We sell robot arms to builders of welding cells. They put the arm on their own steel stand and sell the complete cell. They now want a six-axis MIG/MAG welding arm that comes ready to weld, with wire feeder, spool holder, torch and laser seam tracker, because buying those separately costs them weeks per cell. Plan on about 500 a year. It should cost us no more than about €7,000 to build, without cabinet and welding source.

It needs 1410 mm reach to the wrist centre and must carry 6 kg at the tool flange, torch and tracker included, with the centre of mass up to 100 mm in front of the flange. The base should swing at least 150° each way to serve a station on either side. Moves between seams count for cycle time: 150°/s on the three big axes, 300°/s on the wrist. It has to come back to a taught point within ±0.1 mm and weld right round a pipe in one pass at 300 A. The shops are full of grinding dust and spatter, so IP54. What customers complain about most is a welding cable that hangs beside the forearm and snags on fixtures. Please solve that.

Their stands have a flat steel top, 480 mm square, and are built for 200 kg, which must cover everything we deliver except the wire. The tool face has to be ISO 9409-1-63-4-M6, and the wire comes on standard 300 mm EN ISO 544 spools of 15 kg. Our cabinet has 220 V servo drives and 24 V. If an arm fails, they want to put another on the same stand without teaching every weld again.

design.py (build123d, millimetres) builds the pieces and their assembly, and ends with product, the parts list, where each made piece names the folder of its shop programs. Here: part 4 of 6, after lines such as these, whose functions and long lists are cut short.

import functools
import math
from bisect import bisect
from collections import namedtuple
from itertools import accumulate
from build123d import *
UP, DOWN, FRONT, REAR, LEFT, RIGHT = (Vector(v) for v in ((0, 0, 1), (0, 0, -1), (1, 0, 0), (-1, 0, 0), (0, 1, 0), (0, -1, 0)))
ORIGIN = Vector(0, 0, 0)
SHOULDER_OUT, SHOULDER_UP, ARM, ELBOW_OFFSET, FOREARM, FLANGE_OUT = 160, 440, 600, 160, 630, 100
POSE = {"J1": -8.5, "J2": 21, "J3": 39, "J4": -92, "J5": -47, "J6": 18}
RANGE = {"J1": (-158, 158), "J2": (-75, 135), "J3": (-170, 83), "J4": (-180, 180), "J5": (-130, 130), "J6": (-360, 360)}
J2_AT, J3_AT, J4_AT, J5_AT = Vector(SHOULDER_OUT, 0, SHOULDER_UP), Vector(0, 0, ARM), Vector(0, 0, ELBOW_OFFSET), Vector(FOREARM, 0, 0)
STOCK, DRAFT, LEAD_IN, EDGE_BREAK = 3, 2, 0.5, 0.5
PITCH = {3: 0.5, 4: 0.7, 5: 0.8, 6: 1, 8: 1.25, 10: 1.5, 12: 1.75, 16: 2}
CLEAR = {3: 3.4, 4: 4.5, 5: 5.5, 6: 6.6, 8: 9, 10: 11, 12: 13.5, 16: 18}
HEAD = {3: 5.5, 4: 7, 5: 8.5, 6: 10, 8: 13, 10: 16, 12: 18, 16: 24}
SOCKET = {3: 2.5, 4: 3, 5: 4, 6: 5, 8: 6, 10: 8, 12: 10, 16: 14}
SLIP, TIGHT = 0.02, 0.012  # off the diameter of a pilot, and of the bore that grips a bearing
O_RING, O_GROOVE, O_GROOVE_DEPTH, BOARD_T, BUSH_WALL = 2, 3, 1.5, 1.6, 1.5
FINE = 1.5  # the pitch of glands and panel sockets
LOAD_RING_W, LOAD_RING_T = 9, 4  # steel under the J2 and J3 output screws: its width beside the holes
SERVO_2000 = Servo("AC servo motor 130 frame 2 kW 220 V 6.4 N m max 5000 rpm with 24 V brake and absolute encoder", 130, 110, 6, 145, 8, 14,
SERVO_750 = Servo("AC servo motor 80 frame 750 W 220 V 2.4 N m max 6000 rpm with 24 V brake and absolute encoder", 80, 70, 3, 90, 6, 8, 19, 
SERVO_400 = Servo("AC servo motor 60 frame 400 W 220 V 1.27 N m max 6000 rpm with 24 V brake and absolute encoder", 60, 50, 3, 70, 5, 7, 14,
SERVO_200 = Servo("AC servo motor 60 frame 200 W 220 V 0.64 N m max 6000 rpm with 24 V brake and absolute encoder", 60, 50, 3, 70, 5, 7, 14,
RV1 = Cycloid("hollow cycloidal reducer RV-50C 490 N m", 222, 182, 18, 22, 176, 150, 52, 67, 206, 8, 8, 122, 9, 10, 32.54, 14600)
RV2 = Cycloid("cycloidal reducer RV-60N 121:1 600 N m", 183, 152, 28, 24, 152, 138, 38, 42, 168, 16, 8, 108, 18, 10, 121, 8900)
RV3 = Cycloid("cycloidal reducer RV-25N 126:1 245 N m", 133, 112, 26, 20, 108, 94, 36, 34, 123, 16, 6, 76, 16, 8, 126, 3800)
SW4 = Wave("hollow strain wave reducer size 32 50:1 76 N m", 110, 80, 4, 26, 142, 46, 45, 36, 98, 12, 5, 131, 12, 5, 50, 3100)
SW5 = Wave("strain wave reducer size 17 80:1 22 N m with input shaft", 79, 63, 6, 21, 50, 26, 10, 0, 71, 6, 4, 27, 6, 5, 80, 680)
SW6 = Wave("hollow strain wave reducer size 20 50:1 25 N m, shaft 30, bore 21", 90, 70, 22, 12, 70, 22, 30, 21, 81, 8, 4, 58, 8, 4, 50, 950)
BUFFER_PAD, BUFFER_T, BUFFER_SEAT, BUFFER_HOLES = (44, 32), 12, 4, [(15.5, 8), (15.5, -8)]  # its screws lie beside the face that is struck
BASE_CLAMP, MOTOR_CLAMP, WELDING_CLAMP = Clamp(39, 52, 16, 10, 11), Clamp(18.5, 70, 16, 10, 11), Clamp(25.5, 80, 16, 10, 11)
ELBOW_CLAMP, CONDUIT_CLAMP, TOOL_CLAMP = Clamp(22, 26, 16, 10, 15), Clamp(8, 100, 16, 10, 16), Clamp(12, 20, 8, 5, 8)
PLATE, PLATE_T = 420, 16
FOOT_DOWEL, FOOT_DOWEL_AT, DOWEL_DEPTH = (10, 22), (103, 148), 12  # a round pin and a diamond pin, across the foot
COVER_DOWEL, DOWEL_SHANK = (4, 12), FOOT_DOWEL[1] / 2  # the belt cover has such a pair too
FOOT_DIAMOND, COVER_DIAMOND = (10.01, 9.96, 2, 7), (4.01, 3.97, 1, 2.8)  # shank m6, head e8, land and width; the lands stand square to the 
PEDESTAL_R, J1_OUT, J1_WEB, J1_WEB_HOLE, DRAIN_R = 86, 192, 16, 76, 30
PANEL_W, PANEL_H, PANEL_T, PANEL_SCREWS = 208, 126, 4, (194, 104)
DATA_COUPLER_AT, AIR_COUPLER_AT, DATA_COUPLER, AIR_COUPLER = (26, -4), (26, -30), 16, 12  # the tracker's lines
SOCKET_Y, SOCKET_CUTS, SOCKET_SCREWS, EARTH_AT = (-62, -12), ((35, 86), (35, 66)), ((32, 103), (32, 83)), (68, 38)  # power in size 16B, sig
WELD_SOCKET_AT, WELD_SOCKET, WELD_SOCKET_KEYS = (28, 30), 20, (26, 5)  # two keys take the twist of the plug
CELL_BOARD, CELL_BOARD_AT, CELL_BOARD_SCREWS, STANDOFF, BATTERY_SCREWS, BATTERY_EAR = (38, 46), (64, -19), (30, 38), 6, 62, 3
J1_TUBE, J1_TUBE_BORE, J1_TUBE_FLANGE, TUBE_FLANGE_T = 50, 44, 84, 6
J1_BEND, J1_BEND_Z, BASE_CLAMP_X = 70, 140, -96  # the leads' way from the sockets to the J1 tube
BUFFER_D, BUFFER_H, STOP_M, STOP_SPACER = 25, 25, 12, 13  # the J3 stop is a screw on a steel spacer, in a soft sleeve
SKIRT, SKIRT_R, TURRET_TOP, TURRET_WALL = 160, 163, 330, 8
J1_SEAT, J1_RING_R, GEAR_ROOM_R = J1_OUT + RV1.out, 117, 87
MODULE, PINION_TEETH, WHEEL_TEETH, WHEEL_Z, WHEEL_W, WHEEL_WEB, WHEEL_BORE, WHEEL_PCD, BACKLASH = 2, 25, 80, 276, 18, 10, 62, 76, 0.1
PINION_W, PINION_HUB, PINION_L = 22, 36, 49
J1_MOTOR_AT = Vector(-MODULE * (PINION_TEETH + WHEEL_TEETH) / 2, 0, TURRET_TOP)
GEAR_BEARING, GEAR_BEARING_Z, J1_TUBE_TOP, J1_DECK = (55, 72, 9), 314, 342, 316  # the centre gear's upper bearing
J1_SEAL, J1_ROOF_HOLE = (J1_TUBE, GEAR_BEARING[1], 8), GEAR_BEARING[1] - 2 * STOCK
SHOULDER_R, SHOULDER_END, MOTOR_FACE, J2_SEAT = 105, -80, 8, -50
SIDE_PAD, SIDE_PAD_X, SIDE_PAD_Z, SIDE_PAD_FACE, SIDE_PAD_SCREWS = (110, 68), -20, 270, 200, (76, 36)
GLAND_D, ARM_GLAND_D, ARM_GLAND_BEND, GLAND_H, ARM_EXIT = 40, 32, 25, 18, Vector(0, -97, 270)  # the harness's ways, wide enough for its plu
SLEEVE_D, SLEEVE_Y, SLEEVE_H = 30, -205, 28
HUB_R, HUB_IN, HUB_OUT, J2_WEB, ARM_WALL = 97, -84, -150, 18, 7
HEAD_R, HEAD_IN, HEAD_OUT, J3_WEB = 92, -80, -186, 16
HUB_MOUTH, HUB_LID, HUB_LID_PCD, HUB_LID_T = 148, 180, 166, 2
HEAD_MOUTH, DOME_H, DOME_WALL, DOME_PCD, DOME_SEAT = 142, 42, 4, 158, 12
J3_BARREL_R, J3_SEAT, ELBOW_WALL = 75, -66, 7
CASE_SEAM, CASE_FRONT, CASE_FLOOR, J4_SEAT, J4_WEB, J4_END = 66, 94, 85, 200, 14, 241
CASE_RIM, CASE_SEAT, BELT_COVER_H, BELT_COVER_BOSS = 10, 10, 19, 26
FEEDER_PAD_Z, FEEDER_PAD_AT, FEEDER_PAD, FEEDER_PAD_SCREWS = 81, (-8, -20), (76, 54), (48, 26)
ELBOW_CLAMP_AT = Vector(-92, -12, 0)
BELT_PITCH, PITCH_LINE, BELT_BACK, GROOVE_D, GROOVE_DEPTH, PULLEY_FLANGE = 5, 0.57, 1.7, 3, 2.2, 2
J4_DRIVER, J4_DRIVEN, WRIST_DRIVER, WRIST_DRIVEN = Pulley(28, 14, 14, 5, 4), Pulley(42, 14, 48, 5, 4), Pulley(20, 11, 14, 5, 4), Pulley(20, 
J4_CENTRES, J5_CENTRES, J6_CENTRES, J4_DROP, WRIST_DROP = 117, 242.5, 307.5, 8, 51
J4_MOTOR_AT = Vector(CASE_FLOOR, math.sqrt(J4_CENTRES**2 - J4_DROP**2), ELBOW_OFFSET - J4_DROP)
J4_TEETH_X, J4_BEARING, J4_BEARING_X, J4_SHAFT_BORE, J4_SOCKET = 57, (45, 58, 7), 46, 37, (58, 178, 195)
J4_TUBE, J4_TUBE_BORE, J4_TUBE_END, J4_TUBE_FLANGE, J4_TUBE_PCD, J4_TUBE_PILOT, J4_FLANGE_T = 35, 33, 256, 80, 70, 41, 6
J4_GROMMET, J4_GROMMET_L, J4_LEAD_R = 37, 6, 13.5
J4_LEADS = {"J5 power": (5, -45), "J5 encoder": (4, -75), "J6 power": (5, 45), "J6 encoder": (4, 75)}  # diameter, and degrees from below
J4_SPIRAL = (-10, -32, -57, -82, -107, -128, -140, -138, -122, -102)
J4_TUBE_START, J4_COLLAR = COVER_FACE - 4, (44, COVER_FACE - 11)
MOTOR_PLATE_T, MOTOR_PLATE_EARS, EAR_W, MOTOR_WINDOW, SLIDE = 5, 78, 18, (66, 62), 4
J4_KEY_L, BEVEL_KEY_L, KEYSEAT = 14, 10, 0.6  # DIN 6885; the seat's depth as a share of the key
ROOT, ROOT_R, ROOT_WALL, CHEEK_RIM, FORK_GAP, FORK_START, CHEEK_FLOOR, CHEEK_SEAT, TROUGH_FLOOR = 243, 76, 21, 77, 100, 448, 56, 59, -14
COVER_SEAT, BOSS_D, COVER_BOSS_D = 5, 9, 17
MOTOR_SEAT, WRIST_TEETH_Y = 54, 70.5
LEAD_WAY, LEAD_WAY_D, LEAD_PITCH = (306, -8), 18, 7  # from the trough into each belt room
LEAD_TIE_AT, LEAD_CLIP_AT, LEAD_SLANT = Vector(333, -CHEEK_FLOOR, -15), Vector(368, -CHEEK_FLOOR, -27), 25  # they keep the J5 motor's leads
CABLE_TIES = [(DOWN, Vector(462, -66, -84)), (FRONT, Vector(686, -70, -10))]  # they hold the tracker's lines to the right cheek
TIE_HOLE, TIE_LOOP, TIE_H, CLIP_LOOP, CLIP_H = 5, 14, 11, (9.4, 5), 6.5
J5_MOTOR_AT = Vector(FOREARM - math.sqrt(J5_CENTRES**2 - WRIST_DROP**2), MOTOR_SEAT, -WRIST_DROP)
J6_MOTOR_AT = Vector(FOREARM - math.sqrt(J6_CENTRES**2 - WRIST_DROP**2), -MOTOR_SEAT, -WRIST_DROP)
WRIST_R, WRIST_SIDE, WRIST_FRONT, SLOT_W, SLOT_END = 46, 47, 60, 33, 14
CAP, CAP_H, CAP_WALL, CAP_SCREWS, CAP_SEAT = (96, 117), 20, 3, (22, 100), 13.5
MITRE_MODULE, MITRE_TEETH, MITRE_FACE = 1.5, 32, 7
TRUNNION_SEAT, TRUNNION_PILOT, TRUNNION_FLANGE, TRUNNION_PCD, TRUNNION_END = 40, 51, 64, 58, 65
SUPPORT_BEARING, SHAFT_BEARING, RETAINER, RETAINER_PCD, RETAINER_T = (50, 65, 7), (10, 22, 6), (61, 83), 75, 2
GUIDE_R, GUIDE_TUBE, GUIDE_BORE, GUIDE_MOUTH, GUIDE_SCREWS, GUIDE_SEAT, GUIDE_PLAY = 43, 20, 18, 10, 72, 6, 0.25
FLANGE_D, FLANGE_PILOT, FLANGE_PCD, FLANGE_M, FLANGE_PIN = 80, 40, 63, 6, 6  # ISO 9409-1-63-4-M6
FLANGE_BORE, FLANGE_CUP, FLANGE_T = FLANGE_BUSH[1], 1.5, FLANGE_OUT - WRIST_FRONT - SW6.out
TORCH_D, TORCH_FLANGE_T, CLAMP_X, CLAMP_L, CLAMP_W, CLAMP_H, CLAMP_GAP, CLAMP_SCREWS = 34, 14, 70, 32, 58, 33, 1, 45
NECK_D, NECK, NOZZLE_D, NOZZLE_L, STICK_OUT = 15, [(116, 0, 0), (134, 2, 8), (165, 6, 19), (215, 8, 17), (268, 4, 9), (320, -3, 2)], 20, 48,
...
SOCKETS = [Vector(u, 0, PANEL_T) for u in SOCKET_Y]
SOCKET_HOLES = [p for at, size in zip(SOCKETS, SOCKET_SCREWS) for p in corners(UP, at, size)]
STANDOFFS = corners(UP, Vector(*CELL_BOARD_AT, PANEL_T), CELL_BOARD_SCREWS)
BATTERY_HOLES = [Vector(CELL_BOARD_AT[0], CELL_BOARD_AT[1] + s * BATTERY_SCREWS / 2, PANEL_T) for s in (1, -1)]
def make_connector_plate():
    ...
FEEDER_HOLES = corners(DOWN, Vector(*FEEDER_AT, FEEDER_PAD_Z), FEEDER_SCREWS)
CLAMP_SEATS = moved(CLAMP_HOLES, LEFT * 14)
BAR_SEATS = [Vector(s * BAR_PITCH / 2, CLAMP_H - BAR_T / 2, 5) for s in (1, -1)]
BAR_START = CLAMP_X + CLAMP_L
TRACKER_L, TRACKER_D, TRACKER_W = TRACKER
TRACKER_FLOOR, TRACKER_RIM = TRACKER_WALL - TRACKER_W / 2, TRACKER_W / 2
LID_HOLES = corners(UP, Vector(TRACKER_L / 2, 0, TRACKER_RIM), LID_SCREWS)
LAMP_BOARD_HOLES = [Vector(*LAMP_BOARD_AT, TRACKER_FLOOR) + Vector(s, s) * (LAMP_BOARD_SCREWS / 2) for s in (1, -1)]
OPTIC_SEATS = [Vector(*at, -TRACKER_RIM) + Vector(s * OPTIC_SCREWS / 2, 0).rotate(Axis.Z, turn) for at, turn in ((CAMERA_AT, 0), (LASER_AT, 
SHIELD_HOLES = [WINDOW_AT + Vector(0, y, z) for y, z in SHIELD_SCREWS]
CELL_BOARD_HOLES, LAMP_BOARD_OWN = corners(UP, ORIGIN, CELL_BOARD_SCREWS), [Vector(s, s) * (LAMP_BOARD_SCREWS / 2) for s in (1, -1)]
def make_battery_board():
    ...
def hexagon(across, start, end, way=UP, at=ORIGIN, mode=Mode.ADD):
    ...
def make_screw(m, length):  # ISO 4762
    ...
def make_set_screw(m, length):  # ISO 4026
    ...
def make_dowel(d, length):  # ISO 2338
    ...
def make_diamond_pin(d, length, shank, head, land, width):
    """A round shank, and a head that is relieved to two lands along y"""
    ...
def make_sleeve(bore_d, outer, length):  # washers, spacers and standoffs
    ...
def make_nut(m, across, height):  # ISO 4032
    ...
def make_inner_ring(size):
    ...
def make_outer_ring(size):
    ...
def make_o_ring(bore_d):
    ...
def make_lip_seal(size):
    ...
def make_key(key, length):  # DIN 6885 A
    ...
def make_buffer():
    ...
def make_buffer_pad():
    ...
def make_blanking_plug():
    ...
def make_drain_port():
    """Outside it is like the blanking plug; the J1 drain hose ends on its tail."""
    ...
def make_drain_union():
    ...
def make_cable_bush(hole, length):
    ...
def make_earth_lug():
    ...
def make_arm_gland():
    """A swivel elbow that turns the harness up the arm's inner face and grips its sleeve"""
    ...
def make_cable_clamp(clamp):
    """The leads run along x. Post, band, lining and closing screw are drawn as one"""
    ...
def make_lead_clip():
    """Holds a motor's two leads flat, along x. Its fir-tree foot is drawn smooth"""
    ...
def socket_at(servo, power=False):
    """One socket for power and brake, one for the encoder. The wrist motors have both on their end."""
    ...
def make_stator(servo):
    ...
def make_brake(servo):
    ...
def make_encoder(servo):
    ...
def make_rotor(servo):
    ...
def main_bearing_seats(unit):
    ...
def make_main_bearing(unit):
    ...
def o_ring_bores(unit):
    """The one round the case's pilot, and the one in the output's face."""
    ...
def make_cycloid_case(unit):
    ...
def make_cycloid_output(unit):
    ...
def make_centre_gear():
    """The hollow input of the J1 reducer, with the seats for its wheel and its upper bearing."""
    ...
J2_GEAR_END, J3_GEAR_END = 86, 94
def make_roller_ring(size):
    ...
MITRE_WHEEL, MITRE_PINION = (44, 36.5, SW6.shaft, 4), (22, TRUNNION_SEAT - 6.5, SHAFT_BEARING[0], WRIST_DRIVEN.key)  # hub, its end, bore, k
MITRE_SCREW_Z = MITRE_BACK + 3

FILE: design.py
def belt_line(centres, first, second):
    """A band round a circle at the origin and one centres along x."""
    lean = math.degrees(math.acos((first - second) / centres))
    a, b = ([Vector(x, 0) + Vector(r, 0).rotate(Axis.Z, s * lean) for s in (1, -1)] for x, r in ((0, first), (centres, second)))
    return Wire([Edge.make_three_point_arc(a[0], (-first, 0), a[1]), Edge.make_line(a[1], b[1]), Edge.make_three_point_arc(b[1], (centres + second, 0), b[0]), Edge.make_line(b[0], a[0])])


@piece
def make_belt(centres, driven, driver):
    """Drawn on the pulleys' tips, without its teeth"""
    with BuildPart() as belt:
        inside, outside = (belt_line(centres, tip_radius(driven) + t, tip_radius(driver) + t) for t in (0, BELT_BACK))
        extrude(Face(outside, [inside]), driver.width / 2 - 1, both=True)
    return belt.part


# ---- Connectors and battery
BULKHEAD_TAIL = 16
POWER_CONTACTS = (((-10, 0, 10), (-24, -9), 5), ((-10.5, -3.5, 3.5, 10.5), (4, 11), 3), ((-10.5, -3.5, 3.5, 10.5), (19, 24, 29), 2))  # 40 A, 16 A, 10 A
SIGNAL_CONTACTS = (((-12.5, -7.5, -2.5, 2.5, 7.5, 12.5), tuple(range(-24, 25, 8)), 2),)


@piece
def make_base_socket(cut, screws, contacts):  # heavy-duty bulkhead housing; its contacts as (across, along, bore)
    with BuildPart() as socket:
        block(UP, ORIGIN, (43, screws[1] + 10), 4, 4)
        block(UP, ORIGIN, (41, cut[1] + 6), 29, 4)
        block(DOWN, ORIGIN, (cut[0] - 1, cut[1] - 2), 20, 2)
        block(UP, UP * 17, (cut[0] - 1, cut[1] - 1), 12, 2, mode=Mode.SUBTRACT)
        block(UP, Vector(17, 0, 17), (4, 3), 12)  # the key
        pattern(Solid.make_cylinder(CLEAR[4] / 2, 4), UP, corners(UP, ORIGIN, screws))
        for across, rows, d in contacts:
            pattern(Solid.make_cylinder(d / 2, 8), DOWN, [Vector(u, v, 17) for u in across for v in rows])
    return socket.part


@piece
def make_bulkhead(thread, flange, socket_d, length, keys=None):
    with BuildPart() as socket:
        stepped((thread, -PANEL_T - BULKHEAD_TAIL, 0), (flange, 0, length))
        if keys:
            block(DOWN, ORIGIN, keys, PANEL_T - 0.3, 1)
        stepped((socket_d, 4, length), mode=Mode.SUBTRACT)
    return socket.part


@piece
def make_battery_box():
    with BuildPart() as box:
        block(UP, ORIGIN, (14, BATTERY_SCREWS + 9), BATTERY_EAR, 4)
        block(UP, ORIGIN, (30, 54), 20, 3)
        pattern(Solid.make_cylinder(CLEAR[3] / 2, BATTERY_EAR), UP, [Vector(0, s * BATTERY_SCREWS / 2) for s in (1, -1)])
    return box.part


# ---- Wire feeder, in the elbow's frame
FEEDER_FOOT = FEEDER_PAD_Z + FEEDER_PLATE_T
FEEDER_DECK = FEEDER_DISC_AT[1] - FEEDER_DISC / 2 - 4
FEEDER_AXIS = Vector(FEEDER_DISC_AT[0], 0, FEEDER_DISC_AT[1])
FEEDER_OUTLET, POWER_LUG, FEEDER_BACK, KNOB_FOOT = -8, -24, 94, 196
TERMINALS_AT, TERMINALS = Vector(-80, 50, FEEDER_FOOT), (22, 70, 40)
NIPPLE = 8
GAS_IN, GAS_OUT = (TERMINALS_AT + Vector(TERMINALS[0] / 2 + NIPPLE, y, 28) for y in (20, -20))
GAS_TO_TORCH = J4_AT + Vector(POWER_LUG, 0, -13 - NIPPLE)
BRUSH_CAPS = ring(LEFT, FEEDER_AXIS + LEFT * FEEDER_BACK, 97, 2, -15)
LUG_SEAT, LUG_PALM, LUG_BARREL, LUG_BOOT = J4_AT + Vector(POWER_LUG, -6, 14), 3, (14, 11, 30), (21, 30, 88)  # the welding lead's end: diameter, from, to
WELDING_LEAD = 17.5


@piece
def make_feeder_foot():
    with BuildPart() as foot:
        block(UP, Vector(*FEEDER_AT, FEEDER_FOOT), (140, 92), FEEDER_DECK - FEEDER_FOOT, 6)
        block(UP, Vector(FEEDER_AXIS.X, 39, FEEDER_FOOT), (76, 40), 40, 4)  # the motor's saddle
        stepped((FEEDER_DISC + 0.6, 14, 68), way=LEFT, at=FEEDER_AXIS, mode=Mode.SUBTRACT)
        block(UP, TERMINALS_AT, TERMINALS[:2], TERMINALS[2], 4)  # gas valve and terminals
        pattern(Solid.make_cylinder(3.5, NIPPLE + 1), REAR, [GAS_IN, GAS_OUT], Mode.ADD)
        tap(DOWN, moved(FEEDER_HOLES, UP * FEEDER_PLATE_T), 6, 16)
    return foot.part


@piece
def make_feeder_motor():
    r = FEEDER_DISC / 2
    with BuildPart() as motor:
        turned([(0, 14), (r, 14, 4), (r, 68), (r + 4, 68), (r + 4, 76), (r + 2, 76), (r + 2, 80), (r - 3, 80), (r - 3, FEEDER_BACK, 3), (r - 22, FEEDER_BACK), (r - 26, 99), (22, 102), (20, 107), (0, 107)], LEFT, FEEDER_AXIS)
        for at in ring(LEFT, FEEDER_AXIS + LEFT * 60, FEEDER_DISC + 2, 6, 0):  # the lid's lugs and screws
            stepped((10, 0, 20), (HEAD[4], 20, 24), way=LEFT, at=at)
            hexagon(SOCKET[4], 22, 24, LEFT, at, Mode.SUBTRACT)
    return motor.part


@piece
def make_brush_cap():
    with BuildPart() as cap:
        turned([(0, 0), (7.5, 0), (7.5, 14, 1.5), (0, 14)])
    return cap.part


@piece
def make_feeder_drive():
    with BuildPart() as drive:
        extrude(Plane.XZ.offset(-14) * outline([(-228, FEEDER_DECK), (-62, FEEDER_DECK), (-58, 150, 6), (-58, KNOB_FOOT, 3), (-228, KNOB_FOOT, 3)]), 8, dir=RIGHT)
        for x in KNOBS:  # inlet and outlet blocks
            block(RIGHT, Vector(x, 6, KNOB_FOOT - 24), (26, 48), 18, 4)
        for x in (-116, -168):  # two pairs of rolls on the wire's line
            for z in (ELBOW_OFFSET - 18.2, ELBOW_OFFSET + 18.2):
                stepped((36, -6, 6), (12, 6, 10), way=RIGHT, at=Vector(x, 0, z))
        block(RIGHT, Vector(-142, -10, 184), (104, 16), 4, 6)  # the pressure arms
    return drive.part


@piece
def make_feeder_knob():
    height = KNOB_TOP - KNOB_FOOT
    with BuildPart() as knob:
        turned([(0, 0), (5, 0), (5, 5), (8.5, 7), (10.5, height, 2), (3, height), (3, height - 3), (0, height - 3)])
        pattern(Solid.make_cylinder(1.5, 34), DOWN, ring(UP, UP * (height + 1), 21.5, 8))
    return knob.part


@piece
def make_feeder_outlet():
    with BuildPart() as outlet:
        stepped((20, KNOBS[0] + 14, -36), (26, -36, FEEDER_OUTLET), way=FRONT, at=J4_AT)
        block(DOWN, LUG_SEAT, (20, 20), 20, 1)
        pattern(Solid.make_cylinder(3.5, NIPPLE + 2), UP, [GAS_TO_TORCH], Mode.ADD)
        tap(UP, [LUG_SEAT], 8, 14)
    return outlet.part


@piece
def make_welding_lug():
    with BuildPart() as lug:
        block(UP, RIGHT * 4, (18, 26), LUG_PALM, 6)
        stepped(LUG_BARREL, way=RIGHT, at=UP * (LUG_BARREL[0] / 2 + 0.5))
        stepped((CLEAR[8], 0, LUG_PALM), mode=Mode.SUBTRACT)
    return lug.part


# ---- Spool holder, along its hub from the bracket's face
@piece
def make_spool_hub():
    collar = SPOOL_SEAT + SPOOL_W
    with BuildPart() as hub:
        turned([(0, -20), (6, -20), (6, 0), (26, 0), (26, 14), (52, 14), (52, SPOOL_SEAT), (SPOOL_HUB / 2, SPOOL_SEAT), (SPOOL_HUB / 2, collar), (34, collar), (34, collar + 8, 2), (16, collar + 8), (16, 40), (0, 40)])
        pattern(Solid.make_cylinder(4.5, 22), UP, [Vector(0, -44.5, SPOOL_SEAT - 6)], Mode.ADD)  # the drive pin of an EN ISO 544 spool
    return hub.part


@piece
def make_spool_cover():
    r, rim = SPOOL_COVER / 2, 11.5 + SPOOL_COVER_W
    with BuildPart() as cover:
        turned([(26, 11.5), (r - 1, 11.5, 15), (r, rim), (r - 2.5, rim), (r - 3.5, 14, 12.5), (26, 14)])
        way = REAR.rotate(Axis.Z, -WIRE_WINDOW_ANGLE)
        block(way, way * (r - 20) + UP * (SPOOL_SEAT + SPOOL_W / 2), WIRE_WINDOW, 25, 8, mode=Mode.SUBTRACT)  # the wire's way out
    return cover.part


@piece
def make_wire_outlet():
    with BuildPart() as outlet:
        stepped((16, -OUTLET_STUD, 0), (24, 0, 16), (15, 16, OUTLET_H - 10), (18, OUTLET_H - 10, OUTLET_H))
        hexagon(17, 19, 27)
        stepped((12, -23, -14), (8, -14, 8), (10, 8, 15), way=LEFT, at=Vector(9, 0, 10))  # the screw that clamps the conduit's end
        turned([(0, -OUTLET_STUD), (6, -OUTLET_STUD), (2, 8 - OUTLET_STUD, 12), (2, OUTLET_H), (0, OUTLET_H)], mode=Mode.SUBTRACT)  # the wire's way, with a bell mouth
    return outlet.part


# ---- Torch, in the frame of the tool's face
@piece
def make_torch_mount():
    with BuildPart() as mount:
        turned(profile(19, (FLANGE_PILOT - SLIP, -3, 0), (FLANGE_D, 0, TORCH_FLANGE_T), edge=1))
        pattern(Solid.make_cylinder(CLEAR[FLANGE_M] / 2, TORCH_FLANGE_T), UP, moved(FLANGE_HOLES, DOWN * FLANGE_T))
        pattern(Solid.make_cylinder((FLANGE_PIN + SLIP) / 2, 7), UP, moved(FLANGE_DOWEL, DOWN * FLANGE_T))
    return mount.part


@piece
def make_torch_insulator():
    with BuildPart() as insulator:
        turned([(9.5, TORCH_FLANGE_T), (21, TORCH_FLANGE_T), (21, 24), (TORCH_D / 2, 28), (TORCH_D / 2, 49), (9.5, 49)])
    return insulator.part


@piece
def make_torch_swivel():
    """The rotary coupling for current, gas and liner: the torch turns on it and the cable does not twist. Drawn as one piece"""
    with BuildPart() as swivel:
        stepped((19, TORCH_FLANGE_T, 49), bore=5)
    return swivel.part


@piece
def make_torch_body():
    with BuildPart() as torch:
        stepped((TORCH_D, 49, CLAMP_X + CLAMP_L + 2), (26, CLAMP_X + CLAMP_L + 2, NECK[0][0]))
        hexagon(29, CLAMP_X + CLAMP_L + 5, NECK[0][0] - 1)
    return torch.part


def neck_line():
    return Edge.make_spline([Vector(p) for p in NECK], [FRONT, NOZZLE_WAY])


NOZZLE_WAY = (Vector(NECK[-1]) - Vector(NECK[-2])).normalized()
NOZZLE = Plane(Vector(NECK[-1]), z_dir=NOZZLE_WAY).location


@piece
def make_torch_neck():
    with BuildPart() as neck:
        sweep(plane(FRONT, NECK[0]) * disc(NECK_D), neck_line())
    return neck.part


@piece
def make_gas_nozzle():
    with BuildPart() as nozzle:
        turned([(0, 0), (NOZZLE_D / 2, 0), (NOZZLE_D / 2, NOZZLE_L - 16), (NOZZLE_D / 2 - 2, NOZZLE_L), (NOZZLE_D / 2 - 3.2, NOZZLE_L), (NOZZLE_D / 2 - 2, NOZZLE_L - 16), (NOZZLE_D / 2 - 2, 14), (0, 14)])
    return nozzle.part


@piece
def make_contact_tip():
    with BuildPart() as tip:
        stepped((8, 14, 30), (6, 30, NOZZLE_L - 1), (1.2, NOZZLE_L - 1, NOZZLE_L + STICK_OUT))
    return tip.part


# ---- The tracker's bought parts
@piece
def make_optic(width, length, barrel, nose):  # camera or line laser, on its foot
    with BuildPart() as optic:
        block(UP, ORIGIN, (length, width), OPTIC_H, 1.5)
        stepped((barrel, 0, length / 2 + nose), way=FRONT, at=UP * (OPTIC_H / 2))
        tap(DOWN, [FRONT * (s * OPTIC_SCREWS / 2) for s in (1, -1)], 3, 5.5)
    return optic.part


@piece
def make_window():
    with BuildPart() as glass:
        block(DOWN, ORIGIN, WINDOW[:2], WINDOW[2], 3)
    return glass.part


@piece
def make_lamp():
    with BuildPart() as lamp:
        turned([(0, -5.5), (2.45, -5.5), (2.45, 0), (3.1, 0), (3.1, 0.6), (2.2, 0.6), (2.2, 2.4, 1.6), (0, 2.4)])
    return lamp.part


@piece
def make_data_plug():
    with BuildPart() as plug:
        stepped((DATA_COUPLER, -9, 0), (19, 0, 6), (20, 6, 10), (18, 10, 12), (20, 12, 16), (18, 16, 18), (20, 18, 24), (17, 24, 46), (14, 46, 52), (16, 52, 62))
    return plug.part


@piece
def make_air_fitting():
    with BuildPart() as fitting:
        stepped((5, -4, 0), (9, 0, 14), (10, 14, 17), bore=2.5)
        hexagon(10, 1, 9)
        stepped((2.5, 0, 10), mode=Mode.SUBTRACT)
    return fitting.part


BASE = Pos(0, 0, PLATE_T) * Rot(0, 0, -90)
TURRET = BASE * Rot(0, 0, POSE["J1"])
LOWER_ARM = TURRET * Pos(J2_AT) * Rot(0, POSE["J2"], 0)
ELBOW = LOWER_ARM * Pos(J3_AT) * Rot(0, POSE["J3"], 0)
FORE = ELBOW * Pos(J4_AT) * Rot(POSE["J4"], 0, 0)
WRIST = FORE * Pos(J5_AT) * Rot(0, POSE["J5"], 0)
TOOL = WRIST * Pos(FLANGE_OUT, 0, 0) * Rot(POSE["J6"], 0, 0)
FRAME = {"base": BASE, "turret": TURRET, "lower arm": LOWER_ARM, "elbow": ELBOW, "forearm": FORE, "wrist": WRIST, "tool": TOOL}

# ---- Places of the units
PANEL = BASE * along(REAR, PORT_AT)
CELL_BOARD_PLACE = PANEL * along(DOWN, Vector(*CELL_BOARD_AT, -STANDOFF))
CYCLOID_CASE = {RV1: TURRET * along(DOWN, UP * J1_SEAT), RV2: TURRET * along(RIGHT, J2_AT + LEFT * J2_SEAT), RV3: ELBOW * along(RIGHT, LEFT * J3_SEAT)}
CYCLOID_OUT = {RV1: BASE * along(DOWN, UP * J1_SEAT), RV2: LOWER_ARM * along(RIGHT, LEFT * J2_SEAT), RV3: LOWER_ARM * along(RIGHT, J3_AT + LEFT * J3_SEAT)}
J1_MOTOR, J2_MOTOR, J3_MOTOR = TURRET * along(DOWN, J1_MOTOR_AT), TURRET * along(RIGHT, J2_MOTOR_AT), ELBOW * along(RIGHT, J3_MOTOR_AT, -90)
J4_MOTOR, J5_MOTOR, J6_MOTOR = ELBOW * along(REAR, J4_MOTOR_AT, 180), FORE * along(LEFT, J5_MOTOR_AT, -90), FORE * along(RIGHT, J6_MOTOR_AT, -90)
J1_ROTOR, WHEEL = TURRET * along(DOWN, J1_MOTOR_AT, 180), TURRET * Pos(0, 0, WHEEL_Z)
PINION_END = SERVO_2000.spigot + 1 + PINION_L
J4_AXIS = ELBOW * along(FRONT, J4_AT)
J4_CASE, J4_OUTPUT = J4_AXIS * Pos(0, 0, J4_SEAT), FORE * along(FRONT, FRONT * J4_SEAT)
J5_CASE, J5_OUTPUT = FORE * along(RIGHT, J5_AT + LEFT * CHEEK_SEAT), WRIST * along(RIGHT, LEFT * CHEEK_SEAT)
J6_CASE, J6_OUTPUT = WRIST * along(FRONT, FRONT * WRIST_FRONT), TOOL * along(FRONT, FRONT * (WRIST_FRONT - FLANGE_OUT))
TRUNNION, MITRE_PINION_PLACE, MITRE_WHEEL_PLACE = WRIST * along(RIGHT), WRIST * along(RIGHT), WRIST * along(FRONT, turn=180 / MITRE_TEETH)
TRUNNION_BEARINGS = [TRUNNION * Pos(0, 0, z - SHAFT_BEARING[2]) for z in (TRUNNION_SEAT + 1, TRUNNION_END)]
SUPPORT = TRUNNION * Pos(0, 0, CHEEK_SEAT - SUPPORT_BEARING[2])
J4_PULLEYS = {J4_DRIVER: J4_MOTOR * Pos(0, 0, CASE_FLOOR - J4_TEETH_X - J4_DRIVER.width - PULLEY_FLANGE), J4_DRIVEN: J4_AXIS * Pos(0, 0, J4_TEETH_X - PULLEY_FLANGE)}
WRIST_DRIVERS = [motor * Pos(0, 0, WRIST_TEETH_Y - PULLEY_FLANGE - MOTOR_SEAT) for motor in (J5_MOTOR, J6_MOTOR)]
WRIST_DRIVENS = [frame * along(-way, way * (WRIST_TEETH_Y + WRIST_DRIVEN.width + PULLEY_FLANGE)) for frame, way in ((FORE * Pos(J5_AT), LEFT), (WRIST, RIGHT))]
J4_BELT = ELBOW * Plane(J4_AT + FRONT * (J4_TEETH_X + J4_DRIVEN.width / 2), (0, J4_MOTOR_AT.Y, -J4_DROP), FRONT).location
J5_BELT, J6_BELT = (FORE * Plane(J5_AT + way * (WRIST_TEETH_Y + WRIST_DRIVEN.width / 2), (at.X - FOREARM, 0, at.Z), way).location for way, at in ((LEFT, J5_MOTOR_AT), (RIGHT, J6_MOTOR_AT)))
SIDE_COVERS = {s: FORE * SIDEWAYS.offset(-s * CHEEK_RIM).location for s in (1, -1)}
ARM_COVER, HUB_LID_PLACE = LOWER_ARM * along(RIGHT, J3_AT + LEFT * HEAD_OUT), LOWER_ARM * along(RIGHT, LEFT * HUB_OUT)
FLANGE, TOOL_FACE, CLAMP = TOOL * along(FRONT, REAR * FLANGE_T), TOOL * along(FRONT), TOOL * along(FRONT, FRONT * CLAMP_X, 90)
BAR_AT, TRACKER_AT = Vector(BAR_START, BAR_T / 2 - CLAMP_H, 0), Vector(TRACKER_X, -CLAMP_H - TRACKER_D / 2, 0)
TRACKER_PLACE = TOOL * Pos(TRACKER_AT)
SPOOL, WIRE_OUTLET = TURRET * along(LEFT, Vector(SPOOL_X, SIDE_PAD_FACE + BRACKET_T, SPOOL_Z), 180), TURRET * Pos(OUTLET_X, OUTLET_Y, BRACKET_TOP + OUTLET_COLLAR_T)
BUFFER_PADS = {"base": [BASE * on.location for on in J1_LUG_FACES], "lower arm": [LOWER_ARM * on.location for on in J2_DOG_FACES]}

CLAMPS = {BASE_CLAMP: BASE * along(DOWN, BASE_CLAMP_AT), MOTOR_CLAMP: TURRET * along(UP, TURRET_CLAMP_SEATS[0], 90), WELDING_CLAMP: TURRET * along(UP, TURRET_CLAMP_SEATS[1], -90),
          ELBOW_CLAMP: ELBOW * along(REAR, ELBOW_CLAMP_AT, -90), CONDUIT_CLAMP: ELBOW * along(DOWN, CONDUIT_CLAMP_AT, CONDUIT_CLAMP_TURN),
          TOOL_CLAMP: TOOL * along(RIGHT, (TOOL_CLAMP_X, -CLAMP_H, 0), TOOL_CLAMP_TURN)}
CLIPS = {"forearm": FORE * along(RIGHT, LEAD_CLIP_AT, -LEAD_SLANT), "elbow": ELBOW * along(DOWN, PLATE_CLIP_AT)}
LEAD_TIES = {"elbow": ELBOW * along(DOWN, PLATE_TIE_AT), "forearm": FORE * along(RIGHT, LEAD_TIE_AT, -LEAD_SLANT / 2)}
LUG_AXIS = ELBOW * along(RIGHT, LUG_SEAT + UP * (LUG_BARREL[0] / 2 + 0.5))


def seated(frame, way, points, lift=0):
    return [frame * along(way, p + way * lift) for p in points]


def case_seats(place, unit, way, z):
    return seated(place, way, ring(UP, UP * z, unit.case_pcd, unit.case_screws, 30 if unit is SW5 else 180 / unit.case_screws))


def motor_seats(place, servo):
    return seated(place, DOWN, ring(UP, ORIGIN, servo.pcd, 4, 45), servo.flange)


def pulley_seat(place, pulley):
    return [place * along(LEFT, set_screw_at(pulley, SET_SCREW - SLIP / 2))]


def mitre_seats(place, gear):
    return [place * along(LEFT, Vector(0, gear[2] / 2 + SET_SCREW, MITRE_SCREW_Z))]


def keyed(place, shaft, key, middle, length):
    return place * Pos(shaft / 2 - KEYSEAT * key, 0, middle) * make_key(key, length)


J3_STOP = ELBOW * along(RIGHT, J3_BUFFER_AT)
ARM_EARTH = LOWER_ARM * along(RIGHT, ARM_EARTH_AT)

# ---- Screws: thread, length, the body that carries them, and where they sit.
# Those of the reducers, gears, pulleys and the J3 stop are class 12.9; all but the covers' and the earth screws go in with medium thread locker.
# The covers' milled rims and the flanges round the wrist's gear room go on with liquid gasket.
SET_SCREW = 6
SCREWS = {
    "Anchor screw": (16, 35, "base", seated(BASE, UP, ANCHOR_HOLES)),
    "J1 output screw": (10, 30, "base", seated(BASE, DOWN, J1_OUT_SCREWS)),
    "J1 buffer screw": (5, 12, "base", [pad * Pos(*at, BUFFER_SEAT) for pad in BUFFER_PADS["base"] for at in BUFFER_HOLES]),
    "J2 buffer screw": (5, 12, "lower arm", [pad * Pos(*at, BUFFER_SEAT) for pad in BUFFER_PADS["lower arm"] for at in BUFFER_HOLES]),
    "J3 stop screw": (STOP_M, 30, "elbow", [J3_STOP * Pos(0, 0, STOP_SPACER)]),
    "Arm earth screw": (5, 10, "lower arm", [ARM_EARTH * Pos(0, 0, 1.8)]),
    "Panel screw": (5, 10, "base", seated(BASE, REAR, PANEL_HOLES, PANEL_T)),
    "Socket screw": (4, 8, "base", seated(PANEL, UP, SOCKET_HOLES, 4)),
    "Battery screw": (3, 6, "base", seated(PANEL, UP, BATTERY_HOLES, BATTERY_EAR)),
    "Earth screw": (5, 12, "base", seated(PANEL, UP, [Vector(*EARTH_AT, PANEL_T)], 1)),
    "Battery board screw": (3, 6, "base", seated(CELL_BOARD_PLACE, UP, CELL_BOARD_HOLES, BOARD_T)),
    "J1 case screw": (8, 35, "turret", case_seats(CYCLOID_CASE[RV1], RV1, UP, RV1.flange)),
    "J1 wheel screw": (5, 20, "J1 input", seated(WHEEL, UP, WHEEL_HOLES)),
    "J1 pinion screw": (8, 20, "J1 rotor", [J1_ROTOR * Pos(0, 0, PINION_END + 3)]),
    "J1 motor screw": (8, 25, "turret", motor_seats(J1_MOTOR, SERVO_2000)),
    "J2 case screw": (8, 35, "turret", case_seats(CYCLOID_CASE[RV2], RV2, UP, RV2.flange)),
    "J2 motor screw": (8, 25, "turret", motor_seats(J2_MOTOR, SERVO_2000)),
    "J2 gear screw": (8, 45, "J2 rotor", [J2_MOTOR * Pos(0, 0, J2_GEAR_END)]),
    "Bracket screw": (8, 16, "turret", seated(TURRET, LEFT, SIDE_PAD_HOLES, BRACKET_T)),
    "J2 output screw": (10, 35, "lower arm", seated(LOWER_ARM, RIGHT, J2_OUT_SCREWS, LOAD_RING_T)),
    "Hub lid screw": (5, 10, "lower arm", seated(LOWER_ARM, RIGHT, HUB_LID_HOLES, HUB_LID_T)),
    "J3 output screw": (8, 35, "lower arm", seated(LOWER_ARM, RIGHT, J3_OUT_SCREWS, LOAD_RING_T)),
    "Arm cover screw": (5, 20, "lower arm", seated(LOWER_ARM, RIGHT, DOME_HOLES, DOME_SEAT)),
    "J3 case screw": (6, 35, "elbow", case_seats(CYCLOID_CASE[RV3], RV3, UP, RV3.flange)),
    "J3 motor screw": (6, 20, "elbow", motor_seats(J3_MOTOR, SERVO_750)),
    "J3 gear screw": (6, 70, "J3 rotor", [J3_MOTOR * Pos(0, 0, J3_GEAR_END)]),
    "J4 case screw": (5, 25, "elbow", seated(ELBOW, REAR, J4_CASE_SCREWS, 1)),
    "J4 motor screw": (5, 12, "elbow", motor_seats(J4_MOTOR, SERVO_400)),
    "J4 plate screw": (5, 12, "elbow", seated(ELBOW, REAR, J4_PLATE_HOLES, MOTOR_PLATE_T)),
    "Belt cover screw": (4, 16, "elbow", seated(ELBOW, REAR, CASE_HOLES, CASE_SEAT)),
    "J4 tube screw": (4, 12, "elbow", seated(ELBOW, REAR, J4_TUBE_HOLES, J4_FLANGE_T)),
    "Feeder plate screw": (8, 16, "elbow", seated(ELBOW, UP, FEEDER_PAD_HOLES, FEEDER_PLATE_T)),
    "Feeder screw": (6, 20, "elbow", seated(ELBOW, DOWN, FEEDER_HOLES)),
    "Lug screw": (8, 12, "elbow", seated(ELBOW, UP, [LUG_SEAT], LUG_PALM)),
    "J4 output screw": (5, 30, "forearm", seated(FORE, REAR, J4_OUT_HOLES, SW4.out - SW4.flange - 2)),
    "J5 motor screw": (5, 12, "forearm", motor_seats(J5_MOTOR, SERVO_200)),
    "J6 motor screw": (5, 12, "forearm", motor_seats(J6_MOTOR, SERVO_200)),
    "Wrist plate screw": (5, 12, "forearm", seated(FORE, LEFT, WRIST_PLATE_HOLES[1], MOTOR_PLATE_T) + seated(FORE, RIGHT, WRIST_PLATE_HOLES[-1], MOTOR_PLATE_T)),
    "J5 case screw": (4, 14, "forearm", seated(FORE, LEFT, J5_CASE_HOLES, SW5.back)),
    "Retainer screw": (3, 8, "forearm", seated(FORE, RIGHT, RETAINER_HOLES, RETAINER_T)),
    "Side cover screw": (4, 12, "forearm", seated(FORE, LEFT, CHEEK_HOLES[1], COVER_SEAT) + seated(FORE, RIGHT, CHEEK_HOLES[-1], COVER_SEAT)),
    "J5 output screw": (5, 12, "wrist", seated(WRIST, RIGHT, J5_OUT_SCREWS)),
    "Trunnion screw": (3, 12, "wrist", seated(WRIST, RIGHT, TRUNNION_HOLES, 6)),
    "J6 case screw": (4, 20, "wrist", seated(WRIST, FRONT, J6_CASE_HOLES, SW6.flange)),
    "Wrist cap screw": (4, 20, "wrist", seated(WRIST, FRONT, CAP_HOLES, CAP_SEAT)),
    "Guide screw": (3, 12, "wrist", seated(WRIST, REAR, GUIDE_HOLES, GUIDE_SEAT)),
    "Flange screw": (4, 20, "tool", seated(FLANGE, UP, FLANGE_SCREWS)),
    "Torch screw": (FLANGE_M, 25, "tool", seated(FLANGE, UP, FLANGE_HOLES, TORCH_FLANGE_T)),
    "Clamp screw": (5, 25, "tool", seated(CLAMP, LEFT, CLAMP_SEATS)),
    "Bar screw": (4, 35, "tool", seated(CLAMP, DOWN, BAR_SEATS)),
    "Tracker screw": (4, 16, "tool", seated(TOOL, LEFT, [Vector(x, BAR_T - CLAMP_H, 0) for x in BAR_SCREWS])),
    "Tracker lid screw": (3, 8, "tool", seated(TRACKER_PLACE, UP, LID_HOLES, LID_T)),
    "Tracker board screw": (3, 8, "tool", seated(TRACKER_PLACE, UP, LAMP_BOARD_HOLES, SPACER_H + BOARD_T)),
    "Optic screw": (3, 8, "tool", seated(TRACKER_PLACE, DOWN, OPTIC_SEATS)),
    "Shield screw": (3, 6, "tool", seated(TRACKER_PLACE, FRONT, SHIELD_HOLES[2:], SHIELD_T)),
    "Air knife screw": (3, 8, "tool", seated(TRACKER_PLACE, FRONT, SHIELD_HOLES[:2], SHIELD_T + KNIFE[2])),
}
SET_SCREWS = {  # cup point
    "J4 motor pulley screw": (4, SET_SCREW, "J4 rotor", pulley_seat(J4_PULLEYS[J4_DRIVER], J4_DRIVER)),
    "J4 pulley screw": (4, SET_SCREW, "J4 input", pulley_seat(J4_PULLEYS[J4_DRIVEN], J4_DRIVEN)),
    "J4 shaft screw": (5, SET_SCREW, "J4 input", [J4_AXIS * along(way, at + way * (SW4.shaft / 2 + SET_SCREW - SLIP / 2 - J4_SOCKET[0] / 2)) for way, at in J4_SHAFT_SCREWS]),
    "J5 motor pulley screw": (4, SET_SCREW, "J5 rotor", pulley_seat(WRIST_DRIVERS[0], WRIST_DRIVER)),
    "J6 motor pulley screw": (4, SET_SCREW, "J6 rotor", pulley_seat(WRIST_DRIVERS[1], WRIST_DRIVER)),
    "J5 pulley screw": (4, SET_SCREW, "J5 input", pulley_seat(WRIST_DRIVENS[0], WRIST_DRIVEN)),
    "J6 pulley screw": (4, SET_SCREW, "J6 bevel shaft", pulley_seat(WRIST_DRIVENS[1], WRIST_DRIVEN)),
    "Mitre pinion screw": (4, SET_SCREW, "J6 bevel shaft", mitre_seats(MITRE_PINION_PLACE, MITRE_PINION)),
    "Mitre wheel screw": (4, SET_SCREW, "J6 input", mitre_seats(MITRE_WHEEL_PLACE, MITRE_WHEEL)),
    "Belt cover plug": (8, SET_SCREW, "elbow", seated(ELBOW, REAR, J4_KEY_HOLES)),
    "Wrist grease plug": (6, SET_SCREW, "wrist", [WRIST * along(UP * s, at) for s, at in WRIST_PLUGS.items()]),
}
GREASE_PLUGS = {"turret": seated(TURRET, UP, J1_PLUGS) + seated(TURRET, LEFT, J2_PLUGS), "elbow": seated(ELBOW, LEFT, J3_PLUGS),
                "lower arm": seated(LOWER_ARM, RIGHT, [LEFT * (J2_OUT - J2_WEB), J3_AT + LEFT * (J3_OUT - J3_WEB)])}


def screws(name):
    m, length, _, places = SCREWS.get(name) or SET_SCREWS[name]
    return [place * (make_screw if name in SCREWS else make_set_screw)(m, length) for place in places]


def main_bearings(unit):
    return [CYCLOID_CASE[unit] * Pos(0, 0, z) * make_main_bearing(unit) for z in main_bearing_seats(unit)]


def case_o_ring(unit):
    return CYCLOID_CASE[unit] * Pos(0, 0, -2) * make_o_ring(o_ring_bores(unit)[0])


def motor_o_ring(place, servo):
    return place * Pos(0, 0, O_GROOVE_DEPTH / 2) * make_o_ring(motor_ring_bore(servo))


def face_o_ring(unit):
    return CYCLOID_OUT[unit] * Pos(0, 0, unit.out - 0.75) * make_o_ring(o_ring_bores(unit)[1])


# ---- Words for the product's lists
def of(*names):
    """Copies by name: all of a set of screws, or the first of any other piece."""
    out = []
    for name in names:
        row = SCREWS.get(name) or SET_SCREWS.get(name)
        out += [f"{name}-{k + 1}" for k in range(len(row[3]))] if row else [name if name[-1].isdigit() and "-" in name[-3:] or name[0] == "@" else f"{name}-1"]
    return out


def spot(body, at):
    return [round(v, 3) for v in (FRAME[body] * Pos(Vector(at))).position]


def heading(body, way):
    return [round(v, 6) for v in (FRAME[body] * Pos(way)).position - FRAME[body].position]


def put(body, way, travel, *names):
    return {"put": of(*names), "from": heading(body, way), "travel": travel}


def radial(name):
    """Set screws go in one by one, each along its own axis."""
    return [{"put": [copy], "from": list((place * Pos(UP)).position - place.position), "travel": 15} for copy, place in zip(of(name), SET_SCREWS[name][3])]


def pads(body, joint, start):
    """Each buffer pad, and then its two screws."""
    return [{"put": copies, "from": list((place * Pos(UP)).position - place.position), "travel": 25} for k, place in enumerate(BUFFER_PADS[body])
            for copies in ([f"Buffer pad-{start + k}"], of(f"{joint} buffer screw")[2 * k: 2 * k + 2])]


def first(*names):
    return {"put": of(*names)}


def group(name, *steps):
    return {"group": name, "steps": list(steps)}


def motor(size, k=1):
    return [f"{size} motor {part}-{k}" for part in ("stator", "brake", "encoder", "rotor")]


def hinge(name, on, moves, frame, at, way):
    turn = {"range": [end - POSE[name] for end in RANGE[name]]} if name in RANGE else {}
    return {"name": name, "type": "hinge", "on": on, "moves": moves, "at": spot(frame, at), "axis": heading(frame, way), **turn}


def made(material, finish, *names):
    return {name: {"folder": name.lower().replace(" ", "_"), "material": material, "finish": finish} for name in names}


def pin_holes(way, points, d, position=0.05):
    """Two H7 holes, which are datums B and C of the face that they stand in."""
    beside, inside = points[0] + (points[1] - points[0]).normalized() * (0.8 * d), moved(points, -way * (d / 2))
    return {"datums": [list(p) for p in (beside, *inside)], "features": [{"at": list(p), "d": d, "size": "H7", "position": position} for p in inside]}


def stud(m, length, pitch=None):
    return [{"male": True, "d": m, "pitch": pitch or PITCH[m], "from": [0, 0, 0], "to": [0, 0, -length]}]


def bulkhead_thread(m, pitch=FINE):
    return [{"male": True, "d": m, "pitch": pitch, "from": [0, 0, 0], "to": [0, 0, -PANEL_T - BULKHEAD_TAIL]}]


def nut_thread(m, pitch=FINE):
    return [{"male": False, "d": m, "pitch": pitch, "from": [0, 0, 0], "to": [0, 0, 5]}]


def sold(name, grams, material, parts):
    """The parts of one bought unit, as (shape, finish); they share its mass by volume."""
    whole = sum(part.volume * (2 if "main bearing" in key else 1) for key, (part, _) in parts.items())
    return {key: {"bought": name, "finish": finish, "material": material, "grams": round(grams * part.volume / whole, 1), **({"threads": threads(part)} if threads(part) else {})} for key, (part, finish) in parts.items()}


def sold_motor(size, servo):
    return sold(servo.name, servo.grams, "steel", {f"{size} motor stator": (make_stator(servo), BLACK), f"{size} motor brake": (make_brake(servo), BLACK),
                                                   f"{size} motor encoder": (make_encoder(servo), "black plastic"), f"{size} motor rotor": (make_rotor(servo), "steel")})


def sold_cycloid(joint, unit, gear):
    parts = {"reducer case": make_cycloid_case(unit), "reducer output": make_cycloid_output(unit), "main bearing": make_main_bearing(unit), "input gear": gear}
    rings = {f"{joint} {where} O-ring": {"bought": f"ORING {d}x{O_RING}", "material": "rubber NBR"} for where, d in zip(("case", "face"), o_ring_bores(unit))}
    return {**sold(unit.name, unit.grams, "steel", {f"{joint} {key}": (part, "steel") for key, part in parts.items()}), **rings}


def sold_wave(joint, unit, case, output, generator, rollers):
    parts = {"reducer case": case, "reducer output": output, "wave generator": generator, "roller ring": make_roller_ring(rollers)}
    return sold(unit.name, unit.grams, "steel", {f"{joint} {key}": (part, "steel") for key, part in parts.items()})


def sold_bearing(key, name, size, grams):
    return sold(name, grams, "bearing steel", {f"{key} inner ring": (make_inner_ring(size), "steel"), f"{key} outer ring": (make_outer_ring(size), "steel")})


def cycloid(joint):
    return [f"{joint} {part}" for part in ("reducer case", "reducer output", "input gear", "main bearing-1", "main bearing-2")]


def wave(joint):
    return [f"{joint} {part}" for part in ("reducer case", "reducer output", "wave generator", "roller ring")]


def run(body, *points):
    return [(body, Vector(spot(body, p))) for p in points]


def plug(body, place, at, *leads, way=RIGHT):
    """A cable's last stretch, straight into a socket that looks that way."""
    return [(body, (place * Pos(at + way * lead)).position) for lead in (*leads, 0)]


def headings(points):
    """At each point, the tangent of the arc through it and its neighbours."""
    steps = [(b - a) / (b - a).length ** 2 for (_, a), (_, b) in zip(points, points[1:])]
    return [(a + b).normalized() for a, b in zip(steps[:1] + steps, steps + steps[-1:])]


def strand(points, degrees, radius=6.6):
    """One lead of a round bundle."""
    side, out = UP, []
    for (body, at), way in zip(points, headings(points)):
        side = (side - way * side.dot(way)).normalized()
        out.append((body, at + side.rotate(Axis(ORIGIN, way), degrees) * radius))
    return out


def cable(d, finish, points):
    return {"d": d, "finish": finish, "through": [[body, [round(v, 2) for v in at], [round(v, 4) for v in way]] for (body, at), way in zip(points, headings(points))]}


def from_socket(k, u, v):
    return plug("base", PANEL, Vector(SOCKET_Y[k] + u, v, PANEL_T - 20), 8, way=DOWN)[::-1]


def from_bulkhead(at, lead):
    return plug("base", PANEL, Vector(*at, -BULKHEAD_TAIL), lead, way=DOWN)[::-1]


def to_terminals(x, z, *leads):
    return plug("elbow", ELBOW, TERMINALS_AT + Vector(x, TERMINALS[1] / 2, z), *leads, way=LEFT)


def from_brush(k):
    return plug("elbow", ELBOW, BRUSH_CAPS[k] + LEFT * 14, 4, way=LEFT)[::-1]


def from_header(name, pin, *points):
    """A lead inside the tracker, from a header of its board."""
    at = Vector(*LAMP_BOARD_AT, TRACKER_FLOOR + SPACER_H + BOARD_T) + Vector(LAMP_HEADERS[name]) + FRONT * (HEADER_PITCH[name] * (pin - 1))
    return run("tool", *moved([at + UP * 5, at + UP * 9, *map(Vector, points)], TRACKER_AT))


def through(body, middle, way, reach=9):
    """Straight through a holder or a grommet."""
    return run(body, middle - way * reach, middle + way * reach)


def gripped(body, place, at, reach):
    return [(body, (place * Pos(x, *at)).position) for x in (-reach, reach)]


def in_clamp(body, clamp, aside=0, above=0):
    return gripped(body, CLAMPS[clamp], (aside, clamp.height + above), clamp.width / 2)


def in_clip(body, power):
    return gripped(body, CLIPS[body], (2.1 if power else -2.6, CLIP_H), 3)


def in_lead_tie(body, aside, above):
    return gripped(body, LEAD_TIES[body], (aside, TIE_H + above), 2)


# Every lead and hose rises through the hollow J1 axis, side by side, and twists between the base's clamp and one on the turret
J1_LANES = {"arm": (-9, -4), "welding": (10, -3), "J1 power": (-9.5, 11), "J2 power": (9.5, 11.5), "J1 encoder": (-3.5, 16.5), "J2 encoder": (3, 16.5), "data": (0, 7), "air": (-16, 6.5)}


def up_j1(lane):
    x, y = J1_LANES[lane]
    bend = [Vector(-J1_BEND, y, J1_BEND_Z) + Vector(J1_BEND + x, 0, 0).rotate(Axis.Y, a) for a in (75, 45, 15)]
    return in_clamp("base", BASE_CLAMP, -y, x) + run("base", *bend, *((x, y, z) for z in (J1_OUT - 30, J1_OUT, J1_TUBE_TOP - 12, J1_TUBE_TOP)))


# The arm's harness hangs in a sleeve from the J1 axis to the turret's lug, enters the hollow lower arm on the J2 axis and leaves it half-way up
SLEEVE = (run("turret", (-21, -22, 392), (-29, -64, 411), (-54, -120, 384), (-78, -160, 326), (-59, -191, 273)) + through("turret", SLEEVE_HOLDER_AT + UP * SLEEVE_H, FRONT)
          + run("turret", (66, -212, 277), (86, -230, 344), (109, -246, 403), (146, -220, 436)) + run("lower arm", (0, HUB_OUT - HUB_LID_T - GLAND_H, 0), (0, HUB_OUT, 0)))
TO_ARM = up_j1("arm") + SLEEVE
# It crosses J3 in a second sleeve, a loop that rolls on the arm's inner side between the gland and the elbow's clamp
IN_GLAND = run("lower arm", *(ARM_EXIT + UP * ARM_GLAND_BEND + (DOWN * ARM_GLAND_BEND).rotate(Axis.X, a) for a in (0, 30, 60, 90)))
ELBOW_SLEEVE = (IN_GLAND[-1:] + run("lower arm", ARM_EXIT + (LEFT + UP) * ARM_GLAND_BEND + UP * GLAND_H, (-41, -85, 399), (-100, -110, 426), (-154, -121, 435), (-237, -99, 477), (-234, -28, 573), (-178, -7, 617))
                + in_clamp("elbow", ELBOW_CLAMP))
HARNESS = TO_ARM + run("lower arm", (-1, -132, 14), (0, -129, 61), (-1, -121, 85), (0, -121, 130), (0, -138, 170), (0, -119, 268), ARM_EXIT + RIGHT * 8) + IN_GLAND[:-1] + ELBOW_SLEEVE
IN_BOOT = plug("elbow", LUG_AXIS, UP * LUG_BOOT[1], LUG_BOOT[2] - LUG_BOOT[1], LUG_BOOT[2] - LUG_BOOT[1] - 10, way=UP)
IN_HARNESS = {"J4 power": 5, "J5 encoder": 45, "J5 power": 86, "J6 encoder": 126, "J6 power": 166, "earth": 202, "J3 encoder": 234, "feeder": 279, "J4 encoder": 324}  # round the J3 power lead


def in_harness(lead):
    return strand(HARNESS, IN_HARNESS[lead])


def through_j4(lead):
    """From grommet to grommet between tube and liner, wound in a slack spiral."""
    start, end, hole = J4_COLLAR[1], ROOT + ROOT_WALL, (DOWN * J4_LEAD_R).rotate(Axis.X, J4_LEADS[lead][1])
    step = (end - start - 2 * J4_GROMMET_L) / (len(J4_SPIRAL) + 1)
    spiral = [J4_AT + FRONT * (start + J4_GROMMET_L + k * step) + hole.rotate(Axis.X, turn) for k, turn in enumerate(J4_SPIRAL, 1)]
    return (through("elbow", J4_AT + FRONT * (start + J4_GROMMET_L / 2) + hole, FRONT, J4_GROMMET_L / 2) + run("elbow", *spiral)
            + through("forearm", FRONT * (end - J4_GROMMET_L / 2) + hole, FRONT, J4_GROMMET_L / 2))

def into_cheek(side, power):
    return through("forearm", LEAD_WAYS[side] + Vector(LEAD_PITCH / 2 if power else -LEAD_PITCH / 2, -2 * side, 0), LEFT * side, 4)


def in_tie(k, way, data):
    """The data cable lies on the inner side of a tie's loop, the air line on the outer."""
    out, at = CABLE_TIES[k]
    return through("forearm", at + out * (TIE_H + (-2.3 if data else 4.2)), way, 5)


def to_motor(body, place, servo, power, lead):
    return plug(body, place, socket_at(servo, power), lead, way=DOWN if servo is SERVO_200 else RIGHT)


BLUE, BLACK = "#1650b8 paint", "black paint"
FEEDER = ["Feeder foot", "Feeder motor", "Feeder drive", "Feeder outlet", "Outlet knob", "Inlet knob", "Front brush cap", "Rear brush cap"]
TORCH = ["Torch mount", "Torch insulator", "Torch swivel", "Torch body", "Torch neck", "Gas nozzle", "Contact tip"]
J4_WASHERS = [f"J4 case washer-{k + 1}" for k in range(SW4.case_screws)]
RUBBER, GREEN, EARTH = "black rubber", "#35a874 plastic", "#9bbb2f plastic"

if __name__ == "__main__":
    assembly = Compound(children=[
        BASE * Pos(0, 0, -PLATE_T) * make_stand_plate(),  # Stand plate-1
        BASE * make_base(),  # Base-1
        BASE * Pos(FOOT_DOWELS[0] + DOWN * DOWEL_SHANK) * make_dowel(*FOOT_DOWEL),  # Foot dowel-1
        BASE * Plane(FOOT_DOWELS[1] + DOWN * DOWEL_SHANK, FOOT_DOWELS[0], UP).location * make_diamond_pin(*FOOT_DOWEL, *FOOT_DIAMOND),  # Foot diamond pin-1
        BASE * along(CAP_WAY, BASE_CAPS[0]) * make_blanking_plug(),  # Blanking plug-1
        BASE * along(CAP_WAY, BASE_CAPS[1]) * make_drain_port(),  # Drain port-1
        BASE * along(DOWN, DRAIN_AT) * make_drain_union(),  # Drain union-1
        J3_STOP * make_sleeve(STOP_M + 0.5, HEAD[STOP_M], STOP_SPACER),  # Stop spacer-1
        J3_STOP * make_buffer(),  # Buffer-1
        *[place * make_buffer_pad() for places in BUFFER_PADS.values() for place in places],  # Buffer pad
        CLAMPS[BASE_CLAMP] * make_cable_clamp(BASE_CLAMP),  # Base cable clamp-1
        CLAMPS[MOTOR_CLAMP] * make_cable_clamp(MOTOR_CLAMP),  # Left cable clamp-1
        CLAMPS[WELDING_CLAMP] * make_cable_clamp(WELDING_CLAMP),  # Right cable clamp-1
        CLAMPS[ELBOW_CLAMP] * make_cable_clamp(ELBOW_CLAMP),  # Elbow cable clamp-1
        CLAMPS[CONDUIT_CLAMP] * make_cable_clamp(CONDUIT_CLAMP),  # Conduit clamp-1
        ELBOW * Pos(CONDUIT_CLAMP_AT + UP * FEEDER_PLATE_T) * make_nut(CONDUIT_CLAMP.m, 16, 8.4),  # Conduit clamp nut-1
        CLAMPS[TOOL_CLAMP] * make_cable_clamp(TOOL_CLAMP),  # Tool cable clamp-1
        *[place * make_lead_clip() for place in CLIPS.values()],  # Lead clip
        LOWER_ARM * along(LEFT, ARM_EXIT) * make_arm_gland(),  # Arm gland-1
        BASE * along(DOWN, UP * J1_TUBE_TOP) * make_cable_bush(J1_TUBE_BORE, 8),  # J1 grommet-1
        BASE * Pos(0, 0, J1_OUT - TUBE_FLANGE_T) * make_j1_tube(),  # J1 tube-1
        PANEL * make_connector_plate(),  # Connector plate-1
        PANEL * Pos(SOCKETS[0]) * make_base_socket(SOCKET_CUTS[0], SOCKET_SCREWS[0], POWER_CONTACTS),  # Power socket-1
        PANEL * Pos(SOCKETS[1]) * make_base_socket(SOCKET_CUTS[1], SOCKET_SCREWS[1], SIGNAL_CONTACTS),  # Base socket-1
        *[place * make_sleeve(3, 4.2, PANEL_T + STANDOFF) for place in seated(PANEL, DOWN, STANDOFFS)],  # Standoff
        CELL_BOARD_PLACE * make_battery_board(),  # Battery board-1
        PANEL * Pos(*CELL_BOARD_AT, PANEL_T) * make_battery_box(),  # Battery box-1
        PANEL * Pos(*WELD_SOCKET_AT, PANEL_T) * make_bulkhead(WELD_SOCKET, 30, 13, 22, WELD_SOCKET_KEYS),  # Welding socket-1
        PANEL * along(DOWN, WELD_SOCKET_AT) * make_nut(WELD_SOCKET, 24, 5),  # Socket nut-1
        PANEL * Pos(*DATA_COUPLER_AT, PANEL_T) * make_bulkhead(DATA_COUPLER, 21, 12, 18),  # Data coupler-1
        PANEL * along(DOWN, DATA_COUPLER_AT) * make_nut(DATA_COUPLER, 20, 5),  # Data coupler nut-1
        PANEL * Pos(*AIR_COUPLER_AT, PANEL_T) * make_bulkhead(AIR_COUPLER, 16, 4, 14),  # Air coupler-1
        PANEL * along(DOWN, AIR_COUPLER_AT) * make_nut(AIR_COUPLER, 15, 5),  # Air coupler nut-1
        *[place * make_sleeve(5.3, 10, 1) for place in (PANEL * Pos(*EARTH_AT, PANEL_T), ARM_EARTH)],  # Earth washer
        *[place * make_earth_lug() for place in (PANEL * along(DOWN, EARTH_AT), ARM_EARTH * Pos(0, 0, 1))],  # Earth lug
        PANEL * along(DOWN, (*EARTH_AT, -0.8)) * make_nut(5, 8, 4.7),  # Earth nut-1
        CYCLOID_CASE[RV1] * make_cycloid_case(RV1),  # J1 reducer case-1
        CYCLOID_OUT[RV1] * make_cycloid_output(RV1),  # J1 reducer output-1
        CYCLOID_CASE[RV1] * make_centre_gear(),  # J1 input gear-1
        *main_bearings(RV1),  # J1 main bearing
        case_o_ring(RV1),  # J1 case O-ring-1
        face_o_ring(RV1),  # J1 face O-ring-1
        WHEEL * make_j1_wheel(),  # J1 wheel-1
        J1_ROTOR * Pos(0, 0, PINION_END - PINION_L) * make_j1_pinion(),  # J1 pinion-1
        J1_ROTOR * Pos(0, 0, PINION_END) * make_sleeve(9, 28, 3),  # Pinion washer-1
        TURRET * make_turret(),  # Turret-1
        TURRET * Pos(0, 0, TURRET_TOP + STOCK - J1_SEAL[2]) * make_lip_seal(J1_SEAL),  # Lip seal-1
        TURRET * Pos(0, 0, GEAR_BEARING_Z) * make_inner_ring(GEAR_BEARING),  # Gear bearing inner ring-1
        TURRET * Pos(0, 0, GEAR_BEARING_Z) * make_outer_ring(GEAR_BEARING),  # Gear bearing outer ring-1
        *[place * make_stator(SERVO_2000) for place in (J1_MOTOR, J2_MOTOR)],  # Main motor stator
        *[place * make_brake(SERVO_2000) for place in (J1_MOTOR, J2_MOTOR)],  # Main motor brake
